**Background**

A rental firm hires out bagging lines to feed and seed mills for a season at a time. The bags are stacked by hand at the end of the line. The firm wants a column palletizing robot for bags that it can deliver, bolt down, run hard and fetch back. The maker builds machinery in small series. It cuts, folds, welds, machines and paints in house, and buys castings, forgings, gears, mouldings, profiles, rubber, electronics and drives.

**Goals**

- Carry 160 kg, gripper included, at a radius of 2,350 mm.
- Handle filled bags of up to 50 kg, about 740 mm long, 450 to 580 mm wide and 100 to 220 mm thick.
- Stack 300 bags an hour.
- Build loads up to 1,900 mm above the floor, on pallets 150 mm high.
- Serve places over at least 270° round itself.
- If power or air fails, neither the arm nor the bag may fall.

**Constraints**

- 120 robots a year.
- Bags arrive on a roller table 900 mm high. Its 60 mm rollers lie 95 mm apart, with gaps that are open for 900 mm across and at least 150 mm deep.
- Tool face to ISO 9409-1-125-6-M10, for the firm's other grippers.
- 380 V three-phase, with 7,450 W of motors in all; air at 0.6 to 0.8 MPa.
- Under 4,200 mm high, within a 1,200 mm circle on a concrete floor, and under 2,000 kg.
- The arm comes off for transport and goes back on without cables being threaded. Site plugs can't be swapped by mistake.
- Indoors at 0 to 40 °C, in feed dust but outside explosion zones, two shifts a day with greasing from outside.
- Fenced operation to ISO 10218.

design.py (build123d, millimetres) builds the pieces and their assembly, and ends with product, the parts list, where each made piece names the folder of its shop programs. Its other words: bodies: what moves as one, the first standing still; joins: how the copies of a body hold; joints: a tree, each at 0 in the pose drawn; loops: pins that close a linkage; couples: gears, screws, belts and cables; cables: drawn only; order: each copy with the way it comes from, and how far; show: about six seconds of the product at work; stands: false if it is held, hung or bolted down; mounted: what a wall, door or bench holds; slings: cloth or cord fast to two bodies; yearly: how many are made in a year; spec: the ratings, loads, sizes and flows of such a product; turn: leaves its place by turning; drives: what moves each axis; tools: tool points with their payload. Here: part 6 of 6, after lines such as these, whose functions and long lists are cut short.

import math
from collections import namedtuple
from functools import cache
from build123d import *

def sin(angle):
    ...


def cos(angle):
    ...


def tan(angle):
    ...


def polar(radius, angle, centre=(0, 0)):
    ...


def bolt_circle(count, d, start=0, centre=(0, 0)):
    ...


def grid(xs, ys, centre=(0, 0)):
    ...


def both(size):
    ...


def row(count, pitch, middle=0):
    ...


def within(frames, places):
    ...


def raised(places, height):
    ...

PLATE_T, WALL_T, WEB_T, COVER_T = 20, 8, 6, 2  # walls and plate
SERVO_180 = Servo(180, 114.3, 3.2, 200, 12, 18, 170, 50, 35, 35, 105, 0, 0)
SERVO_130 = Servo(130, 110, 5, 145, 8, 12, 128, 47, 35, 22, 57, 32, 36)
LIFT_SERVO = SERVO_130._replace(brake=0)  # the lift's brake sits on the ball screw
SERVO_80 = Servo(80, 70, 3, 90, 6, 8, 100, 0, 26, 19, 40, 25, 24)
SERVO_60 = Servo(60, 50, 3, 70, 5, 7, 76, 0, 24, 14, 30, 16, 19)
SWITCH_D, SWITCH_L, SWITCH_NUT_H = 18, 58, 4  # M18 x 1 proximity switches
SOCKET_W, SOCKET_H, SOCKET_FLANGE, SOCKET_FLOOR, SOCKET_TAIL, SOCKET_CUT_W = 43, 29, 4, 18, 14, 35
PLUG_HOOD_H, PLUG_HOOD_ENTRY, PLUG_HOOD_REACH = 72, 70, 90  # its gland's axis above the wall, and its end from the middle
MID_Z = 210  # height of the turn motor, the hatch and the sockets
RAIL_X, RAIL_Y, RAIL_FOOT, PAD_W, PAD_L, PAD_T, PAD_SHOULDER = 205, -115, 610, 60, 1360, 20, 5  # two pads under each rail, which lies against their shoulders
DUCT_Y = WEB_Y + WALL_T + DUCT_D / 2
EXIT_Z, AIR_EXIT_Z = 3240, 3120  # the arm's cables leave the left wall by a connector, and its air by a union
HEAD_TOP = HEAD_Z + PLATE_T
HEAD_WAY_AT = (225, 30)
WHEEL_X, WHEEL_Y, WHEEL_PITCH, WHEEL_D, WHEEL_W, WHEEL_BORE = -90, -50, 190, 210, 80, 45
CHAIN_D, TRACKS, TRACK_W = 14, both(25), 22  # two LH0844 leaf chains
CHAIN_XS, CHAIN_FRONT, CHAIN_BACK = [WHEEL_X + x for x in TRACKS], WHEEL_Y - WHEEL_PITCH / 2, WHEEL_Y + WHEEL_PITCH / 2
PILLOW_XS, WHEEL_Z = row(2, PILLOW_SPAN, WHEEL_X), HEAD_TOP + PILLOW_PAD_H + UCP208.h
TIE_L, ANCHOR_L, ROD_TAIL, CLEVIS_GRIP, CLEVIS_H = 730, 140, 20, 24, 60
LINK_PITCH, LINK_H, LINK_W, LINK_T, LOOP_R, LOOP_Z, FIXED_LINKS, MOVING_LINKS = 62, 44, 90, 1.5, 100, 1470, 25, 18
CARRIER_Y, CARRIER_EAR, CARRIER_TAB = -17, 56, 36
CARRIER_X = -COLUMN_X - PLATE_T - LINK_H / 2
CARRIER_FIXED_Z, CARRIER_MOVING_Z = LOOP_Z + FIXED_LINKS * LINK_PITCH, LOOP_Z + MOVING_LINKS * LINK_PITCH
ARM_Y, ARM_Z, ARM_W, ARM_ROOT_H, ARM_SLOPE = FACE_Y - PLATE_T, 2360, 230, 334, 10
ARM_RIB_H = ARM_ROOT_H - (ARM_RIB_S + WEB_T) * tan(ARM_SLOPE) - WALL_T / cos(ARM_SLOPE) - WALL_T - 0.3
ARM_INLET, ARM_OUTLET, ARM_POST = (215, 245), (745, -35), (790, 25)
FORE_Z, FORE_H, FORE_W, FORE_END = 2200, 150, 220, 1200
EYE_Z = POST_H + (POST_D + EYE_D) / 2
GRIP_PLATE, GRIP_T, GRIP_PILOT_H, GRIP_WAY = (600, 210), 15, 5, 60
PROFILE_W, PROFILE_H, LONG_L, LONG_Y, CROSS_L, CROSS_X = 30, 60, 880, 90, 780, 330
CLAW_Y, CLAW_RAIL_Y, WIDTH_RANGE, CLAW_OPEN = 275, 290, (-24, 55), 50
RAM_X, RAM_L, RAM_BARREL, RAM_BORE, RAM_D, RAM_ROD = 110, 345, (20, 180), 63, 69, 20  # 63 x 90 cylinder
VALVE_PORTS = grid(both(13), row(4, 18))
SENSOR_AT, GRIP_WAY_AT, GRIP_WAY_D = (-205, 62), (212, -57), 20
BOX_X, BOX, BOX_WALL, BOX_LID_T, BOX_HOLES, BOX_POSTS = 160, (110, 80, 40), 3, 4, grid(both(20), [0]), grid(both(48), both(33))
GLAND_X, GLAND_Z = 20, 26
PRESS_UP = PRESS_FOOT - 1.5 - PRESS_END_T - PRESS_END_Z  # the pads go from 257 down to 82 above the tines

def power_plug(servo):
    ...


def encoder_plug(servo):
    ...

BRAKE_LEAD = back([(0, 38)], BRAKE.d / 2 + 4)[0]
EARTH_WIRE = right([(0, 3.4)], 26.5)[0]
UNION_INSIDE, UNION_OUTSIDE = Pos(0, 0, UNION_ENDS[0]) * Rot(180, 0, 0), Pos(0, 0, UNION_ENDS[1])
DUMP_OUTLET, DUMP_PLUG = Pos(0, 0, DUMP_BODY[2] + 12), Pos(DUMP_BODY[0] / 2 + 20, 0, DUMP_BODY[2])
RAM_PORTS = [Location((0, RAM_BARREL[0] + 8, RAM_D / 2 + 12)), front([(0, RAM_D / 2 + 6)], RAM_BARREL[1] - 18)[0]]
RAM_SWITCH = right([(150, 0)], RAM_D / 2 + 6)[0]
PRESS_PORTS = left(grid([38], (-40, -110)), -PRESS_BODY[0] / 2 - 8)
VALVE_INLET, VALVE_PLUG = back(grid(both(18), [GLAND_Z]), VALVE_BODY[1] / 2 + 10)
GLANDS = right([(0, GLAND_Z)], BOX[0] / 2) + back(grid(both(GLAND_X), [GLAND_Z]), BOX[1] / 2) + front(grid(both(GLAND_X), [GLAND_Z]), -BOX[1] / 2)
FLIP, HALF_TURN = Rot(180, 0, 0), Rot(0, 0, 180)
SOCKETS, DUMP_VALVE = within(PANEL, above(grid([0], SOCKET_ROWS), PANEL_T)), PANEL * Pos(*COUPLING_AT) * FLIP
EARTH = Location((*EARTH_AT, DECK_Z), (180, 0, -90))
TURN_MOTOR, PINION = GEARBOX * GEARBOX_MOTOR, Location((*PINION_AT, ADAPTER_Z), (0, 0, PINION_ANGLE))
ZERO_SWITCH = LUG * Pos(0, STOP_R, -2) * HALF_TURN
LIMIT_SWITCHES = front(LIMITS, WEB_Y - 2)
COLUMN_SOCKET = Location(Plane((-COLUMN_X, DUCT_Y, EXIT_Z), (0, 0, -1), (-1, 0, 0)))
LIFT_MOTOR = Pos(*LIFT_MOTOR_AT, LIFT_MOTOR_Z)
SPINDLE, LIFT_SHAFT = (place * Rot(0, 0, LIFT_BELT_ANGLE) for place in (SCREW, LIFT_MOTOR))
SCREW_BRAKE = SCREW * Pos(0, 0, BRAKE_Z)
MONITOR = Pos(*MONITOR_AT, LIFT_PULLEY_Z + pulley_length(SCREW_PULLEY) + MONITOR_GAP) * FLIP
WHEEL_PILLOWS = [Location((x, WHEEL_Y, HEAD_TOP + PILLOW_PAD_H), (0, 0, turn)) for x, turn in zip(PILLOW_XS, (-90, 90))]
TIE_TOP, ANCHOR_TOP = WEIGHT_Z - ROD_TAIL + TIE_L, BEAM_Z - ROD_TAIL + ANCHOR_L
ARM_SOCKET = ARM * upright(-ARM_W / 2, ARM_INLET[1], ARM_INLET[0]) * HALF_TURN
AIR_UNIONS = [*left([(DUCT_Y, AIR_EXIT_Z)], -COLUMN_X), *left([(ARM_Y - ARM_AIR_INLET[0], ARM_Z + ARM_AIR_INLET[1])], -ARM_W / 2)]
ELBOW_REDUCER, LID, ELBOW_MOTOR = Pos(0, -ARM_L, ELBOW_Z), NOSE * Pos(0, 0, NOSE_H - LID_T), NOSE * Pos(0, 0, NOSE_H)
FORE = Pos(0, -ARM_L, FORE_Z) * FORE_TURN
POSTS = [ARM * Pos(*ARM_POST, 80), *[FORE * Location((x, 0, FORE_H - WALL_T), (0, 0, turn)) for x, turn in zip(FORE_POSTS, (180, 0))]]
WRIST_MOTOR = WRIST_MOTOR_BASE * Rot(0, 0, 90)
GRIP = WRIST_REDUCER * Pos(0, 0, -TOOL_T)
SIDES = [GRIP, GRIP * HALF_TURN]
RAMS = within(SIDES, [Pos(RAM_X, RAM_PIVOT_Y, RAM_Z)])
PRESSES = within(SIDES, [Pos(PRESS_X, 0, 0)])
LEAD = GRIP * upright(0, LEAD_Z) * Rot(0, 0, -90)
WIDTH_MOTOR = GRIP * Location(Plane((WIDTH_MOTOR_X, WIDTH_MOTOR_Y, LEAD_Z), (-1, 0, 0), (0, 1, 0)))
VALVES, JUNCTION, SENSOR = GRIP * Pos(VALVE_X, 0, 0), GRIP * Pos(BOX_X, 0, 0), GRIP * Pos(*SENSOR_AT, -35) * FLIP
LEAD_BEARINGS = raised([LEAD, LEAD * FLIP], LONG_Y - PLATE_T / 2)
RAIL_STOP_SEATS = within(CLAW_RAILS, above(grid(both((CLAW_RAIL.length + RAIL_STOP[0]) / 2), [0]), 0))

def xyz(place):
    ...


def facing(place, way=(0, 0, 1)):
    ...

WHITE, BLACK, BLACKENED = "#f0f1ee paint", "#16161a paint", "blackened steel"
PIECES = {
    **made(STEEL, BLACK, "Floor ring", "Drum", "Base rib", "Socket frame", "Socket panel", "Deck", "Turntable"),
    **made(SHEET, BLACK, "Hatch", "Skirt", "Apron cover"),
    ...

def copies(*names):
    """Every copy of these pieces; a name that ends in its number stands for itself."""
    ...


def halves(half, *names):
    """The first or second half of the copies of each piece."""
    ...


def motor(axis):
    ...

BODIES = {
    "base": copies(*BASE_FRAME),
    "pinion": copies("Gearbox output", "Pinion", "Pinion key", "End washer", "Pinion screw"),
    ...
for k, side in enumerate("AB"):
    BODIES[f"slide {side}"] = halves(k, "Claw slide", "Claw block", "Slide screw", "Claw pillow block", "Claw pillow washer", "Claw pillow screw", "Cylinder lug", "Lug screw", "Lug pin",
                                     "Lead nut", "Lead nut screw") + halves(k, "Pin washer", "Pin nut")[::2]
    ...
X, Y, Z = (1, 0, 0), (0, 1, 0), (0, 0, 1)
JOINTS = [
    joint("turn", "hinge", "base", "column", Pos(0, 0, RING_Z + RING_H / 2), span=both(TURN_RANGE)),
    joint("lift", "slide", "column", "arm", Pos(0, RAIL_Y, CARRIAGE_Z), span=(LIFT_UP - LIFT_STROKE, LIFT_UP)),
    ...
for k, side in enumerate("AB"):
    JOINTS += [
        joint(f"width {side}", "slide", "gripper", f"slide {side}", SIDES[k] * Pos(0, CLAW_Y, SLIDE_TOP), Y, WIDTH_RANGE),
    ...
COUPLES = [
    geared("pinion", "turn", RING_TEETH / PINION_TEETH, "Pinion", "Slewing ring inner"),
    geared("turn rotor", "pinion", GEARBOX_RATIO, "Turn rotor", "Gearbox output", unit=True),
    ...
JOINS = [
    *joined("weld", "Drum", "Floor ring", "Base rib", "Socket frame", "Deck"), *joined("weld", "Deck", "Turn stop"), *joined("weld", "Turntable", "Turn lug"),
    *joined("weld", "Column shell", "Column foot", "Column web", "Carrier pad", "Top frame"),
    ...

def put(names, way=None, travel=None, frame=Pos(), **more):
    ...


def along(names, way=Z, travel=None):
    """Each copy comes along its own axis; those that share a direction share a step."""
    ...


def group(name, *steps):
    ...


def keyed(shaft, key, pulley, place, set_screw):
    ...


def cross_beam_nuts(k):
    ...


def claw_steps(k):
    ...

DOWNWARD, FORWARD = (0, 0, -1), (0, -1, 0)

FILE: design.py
ORDER = [step for part in (
    # The base, on trestles, and the turn drive
    put("Floor ring"), put("Drum", Z, 20), put("Base rib", Z, 400), put("Socket frame", Y, 40), put("Deck", Z, 20), put("Turn stop", Z, 30),
    group("gearmotor", put(["Gearbox case", "Gearbox output", "Turn rotor", *motor("Turn")]), along("Turn motor screw"), put("Gearbox flange", Z, 100), along("Gearbox screw"),
          put("Pinion key", X, 15, PINION), put("Pinion", Z, 90), put("End washer", Z, 10), along("Pinion screw")),
    put("@gearmotor", path=[[0, 0, -95], [-80, 57, 0], [0, 0, -400]]), along("Gearbox flange screw"), put("Cable sleeve", Z, 40), along("Sleeve screw"), along("Turn buffer", travel=20),
    put("Proximity switch-1", Z, 70), put("Switch nut-1", path=[[0, 0, -55], [-60, 60, 0], [0, 0, -400]]), put("Earth lug", DOWNWARD, 15), along("Earth screw"), along(["Grease nipple-1", "Grease nipple-2"], travel=15),
    group("socket panel", put("Socket panel"), put(["Socket", "Signal socket"], Y, 30), along("Socket screw"), put("Air coupling", Y, 30), put("Dump valve", FORWARD, 20)),
    put("@socket panel", Y, 100), along("Panel screw"),
    along("Hatch", X, 60), along("Hatch screw"),
    put(["Slewing ring outer", "Slewing ring inner"], Z, 80), along("Ring screw"),
    group("turntable", put("Turntable"), put("Turn lug", Z, 80), put(halves(0, "Dowel"), Z, 30)),
    put("@turntable", Z, 60), along("Turntable screw"), along("Skirt", X, 450), along("Skirt screw"),
    # The column and the lift
    group("column", put("Column web"), put("Rail pad", FORWARD, 20), put("Buffer seat", FORWARD, 20), put("Buffer gusset", FORWARD, 20), put("Cable duct", Y, 20), put("Column foot", DOWNWARD, 20),
          put("Column shell", Y, 100), put("Apron", Z, 20), put("Carrier pad", (-1, 0, 0), 20), put("Top frame", Z, 20)),
    put("@column", Z, 40), along("Foot screw"), put(["Port plug", "Key plug"], Z, 20), put("Lift rail", FORWARD, 60), along("Rail screw"), put("Lift block", Z, 1150), along("Lift buffer", travel=30),
    along(["Proximity switch-2", "Proximity switch-3"], travel=80), along(["Switch nut-2", "Switch nut-3"], travel=65),
    put("Foot block", path=[[0, 0, 110], [0, -200, 0]]), along("Foot block screw"), put("Guide rod", Z, 2900),
    group("counterweight", put("Weight end plate-1"), *[put(slab, Z, 20) for slab in copies("Weight slab")], put("Weight end plate-2", Z, 20), along("Guide bush", travel=30),
          put("Tie rod", Z, TIE_L), along(halves(0, "Lower nut", "Upper nut"), travel=70), put(halves(0, "Jam nut"), Z, 50), along(halves(0, "Chain clevis"), travel=30)),
    put("@counterweight", Z, 2400),
    group("ball screw", put(["Ball screw", "Ball nut"]), put("Nut beam", Z, 1100), along("Ball nut screw"), put("Anchor rod", Z, ANCHOR_L), along(halves(1, "Lower nut", "Upper nut"), travel=70),
          put(halves(1, "Jam nut"), Z, 50), along(halves(1, "Chain clevis"), travel=30), put(["Foot bearing outer", "Foot bearing inner"], DOWNWARD, 30)),
    put("@ball screw", path=[[0, 0, 90], [0, -200, 0]]), put("Carriage", FORWARD, 30), along(["Block screw", "Beam screw"]), put(halves(1, "Dowel"), FORWARD, 30),
    along(["Block nipple", "Grease nipple-3"], travel=15),
    group("head plate", put("Head plate"), put("Motor riser", Z, 20), along("Riser screw")),
    put("@head plate", Z, 180), along(["Head screw", "Guide screw"]), put("Eye bolt", Z, 30), put("Screw cartridge", Z, 180),
    *[put([f"Screw bearing outer-{n}", f"Screw bearing inner-{n}"], Z, 180) for n in (1, 2)], put("Lock nut", Z, 140), put("Bearing cap", Z, 140), along("Cartridge screw"),
    put("Brake key", X, 15, SPINDLE), put(["Screw brake", "Brake rotor"], Z, 120), along("Brake screw"), put("Hub spacer", Z, 90),
    put("Screw key", X, 15, SPINDLE), put("Screw pulley", Z, 60), along("Pulley washer-1", travel=10), along("Pulley screw-1"),
    group("chain wheel", put("Wheel axle"), put("Chain wheel", X, 160), *[put([f"Wheel pillow block-{n + 1}", f"Wheel pillow ring-{n + 1}"], FORWARD, 70, WHEEL_PILLOWS[n]) for n in (0, 1)],
          along("Wheel grub screw")),
    put("Pillow pad", Z, 20), put("@chain wheel", Z, 80), put("Pillow washer", Z, 10), along("Wheel pillow screw"),
    group("lift motor", put(["Lift rotor", *motor("Lift")]), along("Motor key-1", travel=15), put("Lift pulley", DOWNWARD, 60), along("Pulley washer-2", travel=10), along("Pulley screw-2"),
          put("Lift motor plate", DOWNWARD, 80), along("Lift motor screw")),
    put("@lift motor", Z, 80), put("Lift belt", in_place="threaded"), put("Jack plate", X, 20), along(["Jack plate screw", "Lift jack screw"]), put("Stand washer", Z, 10), along("Stand screw"),
    group("belt guard", put("Belt guard"), put("Proximity switch-4", Z, 30), along(["Switch nut-5", "Switch nut-6"], travel=60)), put("@belt guard", Z, 100), along("Guard screw"),
    put(["Lower bellows", "Upper bellows"], FORWARD, 30), put("Clamp strip", FORWARD, 10), along("Strip screw"), put("Apron cover", FORWARD, 10), along("Apron screw"),
    *[put(f"Side cover-{n}", path=[[out, 0, 0], [0, -200, 0]]) for n, out in ((1, 15), (2, -15))], along("Cover screw"),
    along("Grommet-1", travel=20), put("Column socket", Z, 30, COLUMN_SOCKET), along(halves(0, "Line socket screw")), put("Air union-1", Z, 30, AIR_UNIONS[0]),
    put("Service cover", Y, 20), along("Service screw"),
    # The inner arm and the elbow
    group("inner arm", put("Arm bottom"), put(["Arm rib", "Stop bar"], Z, 20), put("Arm right side", X, 20), put("Arm left side", (-1, 0, 0), 20), put("Arm flange", Y, 20),
          put("Elbow housing", FORWARD, 80), put("Arm top", Z, 220), put("Cable post-1", Z, 140), put("Post eye-1", Z, 20),
          along("Grommet-2", travel=20), put("Arm socket", Z, 30, ARM_SOCKET), along(halves(1, "Line socket screw")), put("Air union-2", Z, 30, AIR_UNIONS[1]),
          put("Case O-ring", DOWNWARD, 60), put(["Elbow reducer case", "Elbow reducer output"], DOWNWARD, 90), along("Elbow case screw")),
    put("@inner arm", FORWARD, 40), along("Arm screw"),
    group("elbow lid", put("Elbow lid"), put("Shaft seal", DOWNWARD, 15), put("Lid O-ring", DOWNWARD, 15)), put("@elbow lid", Z, 40), along("Lid screw"),
    group("elbow motor", put(["Elbow rotor", *motor("Elbow")]), along("Motor key-2", travel=15), put("Elbow input gear", DOWNWARD, 60), put("Draw ring", DOWNWARD, 70), along("Draw screw", travel=100)),
    put("@elbow motor", Z, 150), along("Elbow motor screw"), put("Grease ring", Z, 10), put("Grease plug", Z, 15),
    # The forearm and the wrist
    group("forearm top", put("Forearm top"), put("Forearm boss", DOWNWARD, 30), put(["Cable post-2", "Cable post-3"], Z, 20), put(["Post eye-2", "Post eye-3"], Z, 20)),
    group("wrist reducer", keyed(["Wrist reducer case", "Wrist reducer output", "Wrist input"], "Wrist key-1", "Wrist pulley-1", Pos(), 1)),
    group("wrist motor", keyed(["Wrist rotor", *motor("Wrist")], "Wrist key-2", "Wrist pulley-2", FLIP, 2), put("Wrist motor plate", DOWNWARD, 60), along("Wrist motor screw")),
    group("tool flange", put("Tool flange"), put("Tool dowel", DOWNWARD, 20), along("Wrist pin-2", travel=30)),
    group("forearm", put("Forearm bottom"), put("Wrist housing", DOWNWARD, 20), put("Forearm barrel", Z, 20), put("Forearm side", Z, 20), put("Forearm end", Z, 20), put(["Stop pin", "Jack block"], Z, 20),
          put("@forearm top", Z, 50), put("Elbow buffer", Z, 45), put("@wrist reducer", DOWNWARD, 160), along("Wrist case screw"), put("Spacer", Z, 160),
          put("Wrist jack screw", path=[facing(FORE, move) for move in ((24, 0, 0), (0, 25, 0), (-30, 0, 0), (0, 0, 120))]),
          put("@wrist motor", Z, 160), put("Wrist belt", in_place="threaded"), put("Wrist washer", Z, 10), along("Wrist plate screw"), put("Wrist hood", Z, 50), put("Tip lid", Z, 20), along("Hood screw"),
          put("Plug", Y, 20, FORE), along("Wrist pin-1", travel=30), put("Wrist buffer", DOWNWARD, 30), put("@tool flange", DOWNWARD, 20), along("Tool flange screw")),
    put("@forearm", DOWNWARD, 60), along("Elbow output screw"), put("Belly cover", DOWNWARD, 20), along("Belly screw"),
    # The gripper, built on a bench
    claw_steps(0), claw_steps(1),
    group("lead screw", put("Lead screw"), *[put([f"Lead bearing outer-{n + 1}", f"Lead bearing inner-{n + 1}"], Z, 250, LEAD_BEARINGS[n]) for n in (0, 1)],
          along("Screw support", DOWNWARD, 250), along("Width key-1", travel=15), along("Lead nut-1", Y, 120)),
    group("width motor", keyed(["Width rotor", *motor("Width")], "Width key-2", "Width pulley", WIDTH_MOTOR * FLIP, 4), put("Width motor plate", DOWNWARD, 50, WIDTH_MOTOR), along("Width motor screw")),
    *[group(f"long beam {k + 1}", put(f"Long beam-{k + 1}"), put(copies("Slot nut M8")[k:8:2] + copies("Slot nut M6")[2 - 2 * k:6 - 4 * k], X, LONG_L, GRIP)) for k in (0, 1)],
    *[group(f"cross beam {k + 1}", put(f"Cross beam-{k + 1}"), put(cross_beam_nuts(k), Y, CROSS_L, GRIP)) for k in (0, 1)],
    group("gripper", put("Gripper plate"), put(["@long beam 1"], DOWNWARD, 20), put(["@long beam 2"], DOWNWARD, 20), put(["@cross beam 1"], DOWNWARD, 20), put(["@cross beam 2"], DOWNWARD, 20),
          put("Frame washer", Z, 10), along(["Frame screw", "Crossing screw"]), put("Claw rail", DOWNWARD, 20), along("Claw rail screw"),
          put(copies("Rail stop")[1::2], DOWNWARD, 20), along(copies("Rail stop screw")[1::2]),
          put("@lead screw", DOWNWARD, 80), along("Support screw"), put("@width motor", Z, 230, LEAD), along("Width plate screw"),
          put("Lead pulley", Z, 220, LEAD), along("Pulley set screw-3", travel=30), put("Width belt", in_place="threaded"),
          along("Guard spacer", travel=20), put("Width guard", Z, 220, LEAD), along("Width guard screw"), along("Lead nut-2", Y, 120), put("Gripper grommet", Z, 20),
          put(["Press cylinder", "Press rods"], DOWNWARD, 240), along("Press washer", travel=10), along("Press screw"), put("Press pad", DOWNWARD, 20), along("Pad screw"), put("Pad facing", DOWNWARD, 20),
          put("@slide A", Y, 480, SIDES[0]), put("@slide B", Y, 480, SIDES[1]), along("Lead nut screw"), *[put(stop, (-1, 0, 0), 40, place) for stop, place in zip(copies("Rail stop")[::2], RAIL_STOP_SEATS[::2])],
          along(copies("Rail stop screw")[::2]), put("Valve terminal", Z, 30), along("Valve screw"), put("Bag sensor", Z, 50), along("Switch nut-4", travel=40),
          put("Junction box", Z, 20), along("Box screw"), put("Gripper board", Z, 40), along("Board screw"), along("Gland", travel=20), put("Junction lid", Z, 10), along("Box lid screw"),
          put("Centring ring", Z, 15)),
    put("@gripper", DOWNWARD, 30), along("Gripper screw"),
    along("Post cap", travel=20), put("Carrier bracket", (-1, 0, 0), 30), along("Bracket screw"), put("Cable chain", Y, 200), along("Chain screw"),
    put(["Column hood", "Arm hood"], (-1, 0, 0), 30), along("Hand cover", travel=20), along("Hand cover screw"),
    put("Bag", X, 900, GRIP),  # in use the tines close under it, between a conveyor's rollers
) for step in part]


# ---------------------------------------------------------------- cables and hoses

def run(d, finish, stops, radius=None):
    """A line from corner to corner, each (body, point) or (body, point, radius), with its corners rounded."""
    points = [Vector(stop[1]) for stop in stops]
    ways = [(b - a).normalized() for a, b in zip(points, points[1:])]
    through = [(stops[0][0], points[0], ways[0])]
    for stop, point, a, b in zip(stops[1:], points[1:], ways, ways[1:]):
        reach = (stop[2] if len(stop) > 2 else radius or 3.2 * d) * tan(a.get_angle(b) / 2)
        for at, way in ((point - a * reach, a), (point + b * reach, b)):
            if (at - through[-1][1]).length > 3:
                through.append((stop[0], at, way))
    through.append((stops[-1][0], points[-1], ways[-1]))
    return {"d": d, "finish": finish, "through": [[body, xyz(at), xyz(way)] for body, at, way in through]}


def lane(stops, offset, radius):
    """The corners of one line of a bundle; offset is its place in the bundle at the start."""
    points, offset = [Vector(stop[1]) for stop in stops], Vector(offset)
    ways = [(b - a).normalized() for a, b in zip(points, points[1:])]
    corners = [(stops[0][0], points[0] + offset)]
    for stop, point, a, b in zip(stops[1:], points[1:], ways, ways[1:]):
        inward = (b - a * a.dot(b)).normalized()
        corners.append((stop[0], point + offset - a * (offset.dot(a + b) / a.dot(a + b)), (stop[2] if len(stop) > 2 else radius) - offset.dot(inward)))
        offset -= (a + b) * (offset.dot(b) / (1 + a.dot(b)))
    return [*corners, (stops[-1][0], points[-1] + offset)]


def on(body, frame, *points):
    return [(body, xyz(frame * Pos(*point[:3])), *point[3:]) for point in points]


def into(body, plug, lead):
    """The last two corners of a line that ends on a plug."""
    return on(body, plug, (0, 0, lead), (0, 0, 0))


def socket_pin(line, x):
    return on("base", SOCKETS[line], (-x, 0, -SOCKET_TAIL), (-x, 0, -54))


POWER, SIGNAL = range(2)
FAR_X, OUTLET_Y, EYE_HEIGHT = CARRIER_X - 2 * LOOP_R, ARM_Y - ARM_OUTLET[0], FORE_H - WALL_T + EYE_Z
INLET_Y, INLET_Z, RIB_Z, CHAIN_LANE = ARM_Y - ARM_INLET[0], ARM_Z + ARM_INLET[1], ARM_Z + WALL_T + ARM_RIB_H / 2, CARRIER_Y - 15
UP_THE_COLUMN = [
    *on("base", Pos(), (-14, 260, MID_Z), (-14, -8, MID_Z, 80)),
    *on("column", Pos(), (-14, -8, 490), (-14, DUCT_Y + 4, 560), (-RAIL_X, DUCT_Y, 600), (-RAIL_X, DUCT_Y, EXIT_Z)), *on("column", COLUMN_SOCKET, (0, 0, -SOCKET_TAIL)),
]
THROUGH_THE_CHAIN = [
    *on("column", COLUMN_SOCKET, (PLUG_HOOD_REACH, 0, PLUG_HOOD_ENTRY), (PLUG_HOOD_REACH + 20, 0, PLUG_HOOD_ENTRY)),
    *on("column", Pos(), (CARRIER_X, CHAIN_LANE, CARRIER_FIXED_Z + 20), (CARRIER_X, CHAIN_LANE, LOOP_Z - LOOP_R, LOOP_R), (FAR_X, CHAIN_LANE, LOOP_Z - LOOP_R, LOOP_R)),
    *on("arm", Pos(), (FAR_X, CHAIN_LANE, 2690, 60), (FAR_X, -290, 2690, 60), (-420, -290, INLET_Z, 60)),
    *on("arm", ARM_SOCKET, (-290 - INLET_Y, 0, PLUG_HOOD_ENTRY), (PLUG_HOOD_REACH, 0, PLUG_HOOD_ENTRY)),
]
TO_ELBOW = [*on("arm", ARM_SOCKET, (0, 0, -SOCKET_TAIL)), *on("arm", Pos(), (ARM_OUTLET[1], INLET_Y, INLET_Z), (ARM_OUTLET[1], -600, RIB_Z), (ARM_OUTLET[1], OUTLET_Y, RIB_Z))]
TO_WRIST = [
    *on("arm", POSTS[0], (ARM_OUTLET[0] - ARM_POST[0], ARM_OUTLET[1] - ARM_POST[1], EYE_Z), (30, 0, EYE_Z), (190, 0, EYE_Z + 1)),
    *on("forearm", FORE, (90, 0, 645), (160, 0, 370), (290, 0, EYE_HEIGHT), (474, 0, EYE_HEIGHT, 60), (474, 0, 240, 80), (570, 0, FORE_H + 20, 80)),
]
TO_GRIPPER = [
    *on("forearm", FORE, (700, 0, FORE_H + 20), (760, 0, 212), (1016, 0, 212), (1016, 0, EYE_HEIGHT, 60), (1330, 0, EYE_HEIGHT, 140), (1400, 0, 150, 140)),
    *on("gripper", GRIP, (310, 0, 110)),
]
TO_HEAD = [
    *on("base", Pos(), (20, 260, MID_Z), (20, 2, MID_Z, 80)),
    *on("column", Pos(), (20, 2, 490), (20, DUCT_Y + 4, 560), (RAIL_X, DUCT_Y, 600), (RAIL_X, DUCT_Y, 2900), (*HEAD_WAY_AT, 3200), (*HEAD_WAY_AT, HEAD_TOP + 40)),
]
LANES, HEAD_LANES, BUNDLE_BEND = [(0, 0), *bolt_circle(6, 21)], grid(both(6), row(3, 12)), 43
COLUMN_LINES = [lane(UP_THE_COLUMN, (a, 0, b), BUNDLE_BEND) for a, b in LANES]
CHAIN_LINES = [lane(THROUGH_THE_CHAIN, (a, b, 0), BUNDLE_BEND) for a, b in LANES]
ARM_LINES = [lane(TO_ELBOW + TO_WRIST + TO_GRIPPER, (0, a, b), BUNDLE_BEND) for a, b in LANES]
HEAD_LINES = [lane(TO_HEAD, (a, 0, b), BUNDLE_BEND) for a, b in HEAD_LANES]
# Diameter and source of the arm's cables: gripper signals, elbow power, wrist power, wrist encoder, elbow encoder and width motor; the air takes the last lane
ARM_FEEDS = [(6, socket_pin(SIGNAL, 0)), (10, socket_pin(POWER, -27)), (8, socket_pin(POWER, -14)), (7, socket_pin(SIGNAL, -12)), (8, socket_pin(SIGNAL, -23)), (8, socket_pin(POWER, -2))]
ELBOW_STOPS, WRIST_STOPS = len(TO_ELBOW), len(TO_ELBOW + TO_WRIST)
LEAD_TAIL, GLAND_TAIL = Pos(0, 0, -SWITCH_L - 8) * FLIP, within(JUNCTION, raised(GLANDS, -12))
ARM_CABLE, HOSE, SIGNAL_WIRE, AIR_TUBE = "#b9bdbb rubber", "#b9bdbb plastic", "dark grey rubber", "blue plastic"


def elbow_lead(k, plug):
    return ARM_LINES[k][:ELBOW_STOPS] + on("arm", Pos(), (*xyz(ARM_LINES[k][ELBOW_STOPS][1])[:2], xyz(plug)[2])) + into("arm", plug, 30)


def head_lead(k, plug, lead, over=0):
    """over: how much higher than its plug the line turns toward it."""
    return HEAD_LINES[k][:-1] + on("column", Pos(), (*xyz(HEAD_LINES[k][-1][1])[:2], xyz(plug)[2] + over)) + into("column", plug, lead)


def arm_line(k, stops):
    return run(ARM_FEEDS[k][0], ARM_CABLE, stops)


def from_gland(k, *points):
    return on("gripper", GLAND_TAIL[k], (0, 0, 0)) + on("gripper", GRIP, *points)


def air_branch(port, body, target, *points):
    return run(6, AIR_TUBE, on("gripper", VALVES, (*VALVE_PORTS[port], -GRIP_T), (*VALVE_PORTS[port], points[0])) + on("gripper", GRIP, *points[1:]) + into(body, target, 30), 18)


# The cabinet is left out. It takes 380 V three-phase through a 25 A breaker and a type B RCD, and feeds two inlets and an air coupling on the drum.
# Power inlet (24B, pins), from five servo drives with overload protection and safe torque off; 400 V, with earth and 24 V brake cores:
#   on 40 A pins, turn 3 kW, 8 A (24 A peak), 4 x 2.5 + 2 x 1, and lift 2 kW, 5.5 A (16 A peak), 4 x 1.5;
#   on 16 A pins, elbow 1.5 kW, 4.2 A (13 A peak), 4 x 1.5 + 2 x 0.5; wrist 750 W, 2.2 A (7 A peak), 4 x 0.75; width 200 W at 230 V, 1.6 A (5 A peak), one cable with its encoder;
#   on 10 A pins, from each drive's brake output, the turn's and the elbow's brake at 1 A, and the ball screw's at 1.7 A in a cable of its own.
# Earth: 6 mm2 from the power inlet to the deck's own screw; column, arm, forearm and gripper each through their motor's earth core and masked seat,
#   column and arm also through the earth contacts of their connectors.
# Signal inlet (16B, pins): four encoder cables (5 V, 0.2 A, serial) to the drives; the zero switch, two limit switches and the belt monitor to controller inputs;
#   the dump valve's coil; 24 V, 1 A, three valve outputs and three inputs to the gripper board, which feeds the valves, the bag sensor and both reed switches.
# The belt monitor gives a pulse for each 6.7 mm of lift. If its count and the lift's encoder differ by two, the controller drops the ball screw's brake.
# The robot works inside a fence. Its gate and the stop button work a two-channel safety relay, which removes torque from all drives, drops the brakes,
#   and cuts the dump valve and the three valve outputs. The wrist's drive shorts its motor's windings at every stop, and without current.
# Air: 0.6 to 0.8 MPa through the dump valve to the valve terminal, and two tubes from each valve to its cylinder. The presses' regulators are set to 0.15 MPa, so that
#   the claws hold against a 90 kg bag and the presses. Without current the supply is vented, the claws' valves centre and the presses' valves stand at press.
#   The terminal's check valves then lock the claws where they are and the air above the presses' pistons, as they do when only the air fails.
# The arm's lines part at a connector and an air union on the column, and again on the arm, so that the arm comes off and the chain's lines are renewed as one set.
# The lines are rated for torsion and hang free for a metre between inlets and ducts. The posts' eyes only guide them.
# Ties relieve them at the ducts, at both ends of the cable chain and on the gripper plate; they and the cabinet's plugs aren't drawn
CABLES = [
    *[{"d": CHAIN_D, "finish": BLACKENED, "through": [
        ["arm", [x, CHAIN_FRONT, ANCHOR_TOP - CLEVIS_GRIP + CLEVIS_H - 6], [0, 0, 1]], ["column", [x, CHAIN_FRONT, WHEEL_Z], [0, 0, 1]],
        *[["column", [x, *polar(WHEEL_PITCH / 2, a, (WHEEL_Y, WHEEL_Z))], [0, sin(a), -cos(a)]] for a in (135, 90, 45)],
        ["column", [x, CHAIN_BACK, WHEEL_Z], [0, 0, -1]], ["counterweight", [x, CHAIN_BACK, TIE_TOP - CLEVIS_GRIP + CLEVIS_H - 6], [0, 0, -1]]]} for x in CHAIN_XS],
    run(4, "#9bb52a plastic", socket_pin(POWER, -37) + into("base", EARTH * EARTH_WIRE, 50)),
    run(13, "orange rubber", socket_pin(POWER, 31) + on("base", Pos(), (200, 190, 378)) + into("base", TURN_MOTOR * power_plug(SERVO_180), 57)),
    run(8, "green rubber", socket_pin(SIGNAL, 34) + on("base", Pos(), (215, 215, 354)) + into("base", TURN_MOTOR * encoder_plug(SERVO_180), 50)),
    run(5, SIGNAL_WIRE, socket_pin(SIGNAL, -34) + on("base", Pos(), (-230, 200, 200), (-200, -260, 200)) + into("base", ZERO_SWITCH * LEAD_TAIL, 150)),
    run(5, SIGNAL_WIRE, socket_pin(SIGNAL, -29) + into("base", DUMP_VALVE * DUMP_PLUG, 45)),
    run(11, "orange rubber", socket_pin(POWER, 15) + head_lead(1, LIFT_MOTOR * power_plug(LIFT_SERVO), 20)),
    run(8, "green rubber", socket_pin(SIGNAL, 25) + head_lead(4, LIFT_MOTOR * encoder_plug(LIFT_SERVO), 25)),
    run(6, SIGNAL_WIRE, socket_pin(POWER, 5) + head_lead(2, SCREW_BRAKE * BRAKE_LEAD, 45)),
    run(5, SIGNAL_WIRE, socket_pin(SIGNAL, 29) + head_lead(5, MONITOR * LEAD_TAIL, 35, 35)),
    *[run(5, SIGNAL_WIRE, socket_pin(SIGNAL, x) + HEAD_LINES[k][:3] + on("column", Pos(), (45, -10, 535), (xyz(switch)[0], y, 545)) + into("column", switch * LEAD_TAIL, y + 31))
      for k, x, y, switch in ((0, 11, 0, LIMIT_SWITCHES[0]), (3, 18, 12, LIMIT_SWITCHES[1]))],
    *[arm_line(k, source + COLUMN_LINES[k]) for k, (_, source) in enumerate(ARM_FEEDS)],
    *[arm_line(k, stops) for k, stops in enumerate(CHAIN_LINES[:-1])],
    arm_line(1, elbow_lead(1, ELBOW_MOTOR * power_plug(SERVO_130))),
    arm_line(4, elbow_lead(4, ELBOW_MOTOR * encoder_plug(SERVO_130))),
    arm_line(2, ARM_LINES[2][:WRIST_STOPS] + on("forearm", FORE, (700, 9, FORE_H + 9), (800, 9, FORE_H + 9)) + into("forearm", WRIST_MOTOR * power_plug(SERVO_80), 12)),
    arm_line(3, ARM_LINES[3][:WRIST_STOPS] + on("forearm", FORE, (700, -9, FORE_H + 14)) + into("forearm", WRIST_MOTOR * encoder_plug(SERVO_80), 30)),
    arm_line(5, ARM_LINES[5][:-1] + on("gripper", GRIP, (300, -85, 100), (*GRIP_WAY_AT, 70), (*GRIP_WAY_AT, -45)) + into("gripper", WIDTH_MOTOR * power_plug(SERVO_60), 30)),
    arm_line(0, ARM_LINES[0][:-1] + on("gripper", GRIP, (285, 85, 90), (256, 70, GLAND_Z)) + into("gripper", GLAND_TAIL[0], 53)),
    run(10, HOSE, into("base", DUMP_VALVE * DUMP_OUTLET, 30)[::-1] + COLUMN_LINES[-1][:-2] + on("column", Pos(), (*xyz(COLUMN_LINES[-1][-2][1])[:2], AIR_EXIT_Z))
        + into("column", AIR_UNIONS[0] * UNION_INSIDE, 15)),
    run(10, HOSE, into("column", AIR_UNIONS[0] * UNION_OUTSIDE, 44)[::-1] + CHAIN_LINES[-1][2:-2] + into("arm", AIR_UNIONS[1] * UNION_OUTSIDE, 70)),
    run(10, HOSE, into("arm", AIR_UNIONS[1] * UNION_INSIDE, 45)[::-1] + ARM_LINES[-1][2:-1] + on("gripper", GRIP, (300, 135, 45)) + into("gripper", VALVES * VALVE_INLET, 80)),
    run(5, SIGNAL_WIRE, from_gland(1, (BOX_X - GLAND_X, 118, GLAND_Z)) + into("gripper", VALVES * VALVE_PLUG, 63)),
    run(4, SIGNAL_WIRE, from_gland(2, (BOX_X + GLAND_X, 150, GLAND_Z)) + into("cylinder A", RAMS[0] * RAM_SWITCH, 56)),
    run(4, SIGNAL_WIRE, from_gland(3, (BOX_X - GLAND_X, -122, GLAND_Z), (-190, -122, GLAND_Z)) + into("cylinder B", RAMS[1] * RAM_SWITCH, 56)),
    run(4, SIGNAL_WIRE, from_gland(4, (BOX_X + GLAND_X, -134, GLAND_Z), (-140, -134, 76)) + into("gripper", SENSOR * LEAD_TAIL, 45)),
    air_branch(0, "gripper", PRESSES[1] * PRESS_PORTS[0], -40), air_branch(1, "gripper", PRESSES[1] * PRESS_PORTS[1], -70),
    air_branch(2, "gripper", PRESSES[0] * PRESS_PORTS[0], -54, (120, 30, -54)), air_branch(3, "gripper", PRESSES[0] * PRESS_PORTS[1], -64, (140, 50, -64)),
    # The tubes to the nearer cylinder lie in loops, which open as its slide moves out
    air_branch(4, "cylinder B", RAMS[1] * RAM_PORTS[1], -86, (-200, -65, -86)), air_branch(5, "cylinder B", RAMS[1] * RAM_PORTS[0], -48, (-135, -42, -48), (-100, -42, -48)),
    air_branch(6, "cylinder A", RAMS[0] * RAM_PORTS[0], -38), air_branch(7, "cylinder A", RAMS[0] * RAM_PORTS[1], -46, (60, 22, -46), (RAM_X, 45, -88)),
]


def drive(name, by, rated, peak, speed, brake=False):
    return {"joint": name, "by": copies(*by), "rated": rated, "peak": peak, "speed": speed, "brake": brake}


def lifted(height):
    """The chains turn their wheel as the arm rises."""
    return {"lift": height, "chain wheel": round(-360 * height / (math.pi * WHEEL_PITCH))}


product = {
    "name": "Four-axis column palletizer for bags, 160 kg, 2350 mm",
    "yearly": 120,
    "pieces": PIECES,
    "bodies": BODIES,
    "joins": JOINS,
    "joints": JOINTS,
    "couples": COUPLES,
    "loops": [{"between": [f"rod {side}", f"claw {side}"], "at": xyz(ram * Pos(0, RAM_L, 0)), "axis": facing(ram, X)} for side, ram in zip("AB", RAMS)],
    "slings": [[name, "column", "arm"] for name in copies("Lower bellows", "Upper bellows", "Cable chain")],
    "drives": [
        drive("turn", ["Turn stator", "Turn rotor"], 1920, 4000, 80, True),
        drive("lift", ["Lift stator", "Lift rotor"], 3100, 9300, 575, True),
        drive("elbow", ["Elbow stator", "Elbow rotor"], 690, 2070, 99, True),
        drive("wrist", ["Wrist stator", "Wrist rotor"], 155, 460, 180),
        drive("width A", ["Width stator", "Width rotor"], 350, 1000, 100),
        *[drive(f"claw {side}", halves(k, "Claw cylinder", "Claw cylinder rod"), 169, 225, 120) for k, side in enumerate("AB")],
        *[drive(f"press {side}", halves(k, "Press cylinder", "Press rods"), 120, 160, 300) for k, side in enumerate("AB")],  # at 0.15 and 0.2 MPa
    ],
    "tools": [{"on": "Tool flange-1", "at": xyz(GRIP), "payload_kg": 160}],  # gripper and bag together
    "cables": CABLES,
    "order": ORDER,
    "show": [
        {"move": {**lifted(300), "elbow": -30}, "seconds": 1},
        {"move": {"turn": 75, "elbow": 95, "wrist": -80}, "seconds": 1.6},
        {"move": lifted(-1000), "seconds": 2.3},
        {"move": {"claw A": CLAW_OPEN, "claw B": CLAW_OPEN, "press A": PRESS_UP, "press B": PRESS_UP}, "seconds": 0.5},
        {"move": {**lifted(-400), "bag": -600, "width A": 40}, "seconds": 1.1},
    ],
    "spec": {"grams": 1570000, "volts": 380, "watts": 7450},
    "stands": False,
    "mounted": ["Floor ring-1"],
}
